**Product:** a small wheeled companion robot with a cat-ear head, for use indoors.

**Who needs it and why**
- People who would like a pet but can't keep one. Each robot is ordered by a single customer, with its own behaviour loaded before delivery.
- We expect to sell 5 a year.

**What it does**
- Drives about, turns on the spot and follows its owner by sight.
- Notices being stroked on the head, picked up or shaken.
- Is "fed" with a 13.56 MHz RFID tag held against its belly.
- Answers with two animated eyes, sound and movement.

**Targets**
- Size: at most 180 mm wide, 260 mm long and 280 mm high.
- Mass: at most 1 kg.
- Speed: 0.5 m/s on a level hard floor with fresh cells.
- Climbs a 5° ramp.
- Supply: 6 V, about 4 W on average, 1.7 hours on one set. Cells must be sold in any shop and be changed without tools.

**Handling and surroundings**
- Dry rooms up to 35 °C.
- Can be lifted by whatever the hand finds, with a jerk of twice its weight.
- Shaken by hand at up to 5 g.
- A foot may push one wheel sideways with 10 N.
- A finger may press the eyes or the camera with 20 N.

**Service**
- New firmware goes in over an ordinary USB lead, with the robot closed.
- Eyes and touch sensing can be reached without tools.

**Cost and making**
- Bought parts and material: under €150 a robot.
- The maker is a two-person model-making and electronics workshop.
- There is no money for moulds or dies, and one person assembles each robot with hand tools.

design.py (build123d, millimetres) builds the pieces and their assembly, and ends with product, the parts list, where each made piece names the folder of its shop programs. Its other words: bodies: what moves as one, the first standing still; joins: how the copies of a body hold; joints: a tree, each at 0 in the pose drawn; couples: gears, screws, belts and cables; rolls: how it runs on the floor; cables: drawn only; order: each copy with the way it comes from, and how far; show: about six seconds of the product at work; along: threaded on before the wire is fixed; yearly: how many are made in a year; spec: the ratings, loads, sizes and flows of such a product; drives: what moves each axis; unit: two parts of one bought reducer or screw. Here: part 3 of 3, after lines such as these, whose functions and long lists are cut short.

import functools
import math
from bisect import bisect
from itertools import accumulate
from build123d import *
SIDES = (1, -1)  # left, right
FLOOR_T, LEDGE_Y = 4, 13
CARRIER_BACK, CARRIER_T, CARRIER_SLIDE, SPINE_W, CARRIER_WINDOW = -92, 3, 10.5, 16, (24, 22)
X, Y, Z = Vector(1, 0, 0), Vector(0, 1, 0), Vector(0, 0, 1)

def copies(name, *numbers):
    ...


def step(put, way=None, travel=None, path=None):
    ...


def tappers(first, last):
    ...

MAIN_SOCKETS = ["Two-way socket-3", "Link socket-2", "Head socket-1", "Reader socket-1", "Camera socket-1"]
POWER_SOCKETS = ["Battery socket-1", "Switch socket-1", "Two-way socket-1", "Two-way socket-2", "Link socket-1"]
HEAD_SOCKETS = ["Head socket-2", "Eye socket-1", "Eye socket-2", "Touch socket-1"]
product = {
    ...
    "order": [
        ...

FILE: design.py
        {"group": "carrier", "steps": [
            step("Module carrier-1"),
            step("Buzzer-1", -Y, 35),
            step(["Camera board-1", "Camera lens-1", "Lens glass-1"], -Y, 40),
            step("@clamp", -Y, 20),
            step(tappers(5, 6), -Y, 25),
            step("Tag reader-1", -Y, 20),
            step(tappers(1, 4), -Y, 12)]},
        {"group": "head board", "steps": [step("Head board-1"), step(HEAD_SOCKETS, Z, 10)]},
        {"group": "head", "steps": [
            step("Head-1"),
            step("Eye pane-1", -Y, 10),
            step(copies("Magnet", 1, 2), Z, 12),
            step("@head board", Z, 35),
            step(tappers(14, 15), Z, 40),
            *[step([f"Eye display-{n}", f"Display board-{n}"], Z, 40) for n in (1, 2)],
            step("Touch sensor-1", Z, 10),
            step(["Head plug-2", "Eye plug-1", "Eye plug-2", "Touch plug-1"], Z, 30)]},
        {"group": "body", "steps": [
            step("Shell-1"),
            step(copies("Insert", 1, 2), -Z, 10),
            step(copies("Insert", 3, 4), Z, 10),
            step(copies("Insert", 5, 6), -Z, 75),
            step("@carrier", path=[[0, CARRIER_SLIDE, 0], [0, 0, -115]]),
            step(copies("Carrier screw", 1, 2), -Z, 75),
            step(["USB board-1", "USB socket-1"], Y, 40),
            step(tappers(7, 8), -Z, 75),
            step(["Main switch-1", "Switch rocker-1"], Y, 45),
            step("Crescent cover-1", Z, 20),
            step(tappers(13, 13), Y, 130),
            step(copies("Neck post", 1, 2), Z, 10),
            step("@head", Z, 10),
            step(copies("Neck screw", 1, 2), Z, 60)]},  # locked with a drop of screw varnish, which is not drawn
        step("@body", Z, 20),
        step([*copies("Foot screw", 1, 2), *copies("Ledge screw", 1, 2)], -Z, 15),
        {"group": "power board", "steps": [step("Power board-1"), step(POWER_SOCKETS, -X, 10)]},
        {"group": "supply", "steps": [
            step("Supply tray-1"),
            step(copies("Insert", 7, 8), -Z, 10),
            step(copies("Insert", 9, 10), Z, 10),
            step("@power board", -X, 95),
            step(tappers(9, 12), -X, 95),
            step(["Cell holder-1", *copies("Cell eyelet", 1, 2, 3, 4), *copies("Cell spring", 1, 2, 3, 4), *copies("Cell link", 1, 2, 3)], Z, 45),
            step(copies("Holder screw", 1, 2), Z, 25),
            step("Battery plug-1", -X, 80)]},
        step("@supply", path=[[0, 0, FLOOR_T + 0.5], [0, 90, 0]]),
        step(copies("Tray screw", 1, 2), -Z, 15),
        step(["Two-way plug-1", "Two-way plug-2", "Link plug-1"], path=[[-14, 0, 0], [0, 90, 0]]),
        step("Switch plug-1", path=[[-8, 0, 0], [0, 90, 0]]),
        {"group": "main board", "steps": [
            step("Main board-1"),
            step([*MAIN_SOCKETS, "Inertial sensor-1"], Z, 10),
            step(["Controller-1", "Controller shield-1", "Status LED-1"], Z, 15),
            step("USB plug-1", -Y, 10)]},  # from the shelf's slot its lead reaches out of the open back, so it is plugged in before the board slides in
        step("@main board", Y, 135),
        step(tappers(16, 17), Z, 70),
        step(["Two-way plug-3", "Link plug-2", "Head plug-1", "Reader plug-1", "Camera plug-1"], path=[[0, 0, 12], [0, 115, 0]]),
        step("Top panel-1", Y, 95),
        step(tappers(18, 19), Y, 100),
        *[step([f"Rim-{n}", f"Tyre-{n}"], s * X, 15) for n, s in enumerate(SIDES, 1)],
        *[step(f"Wheel screw-{n}", s * X, 30) for n, s in enumerate(SIDES, 1)],
        step(copies("Cell", 1, 2, 3, 4), path=[[0, 0, 16], [0, 70, 0]]),
        {"group": "cap", "steps": [step("Cap-1"), step(copies("Magnet", 3, 4), -Z, 15)]},
        step("@cap", Z, 25),
    ],
    "show": [
        {"light": True, "seconds": 0.4},
        {"move": {"roll": -100}, "seconds": 1},
        {"move": {"roll": -60, "caster swivel": 180}, "seconds": 0.6},
        {"move": {"roll": 260}, "seconds": 2},
        {"move": {"roll": 220, "caster swivel": 0}, "seconds": 0.6},
        {"move": {"roll": 0}, "seconds": 1.4},
    ],
    "spec": {"grams": 840, "volts": 6, "watts": 4, "run_hours": 1.7, "size": [160, 230, 245]},
}
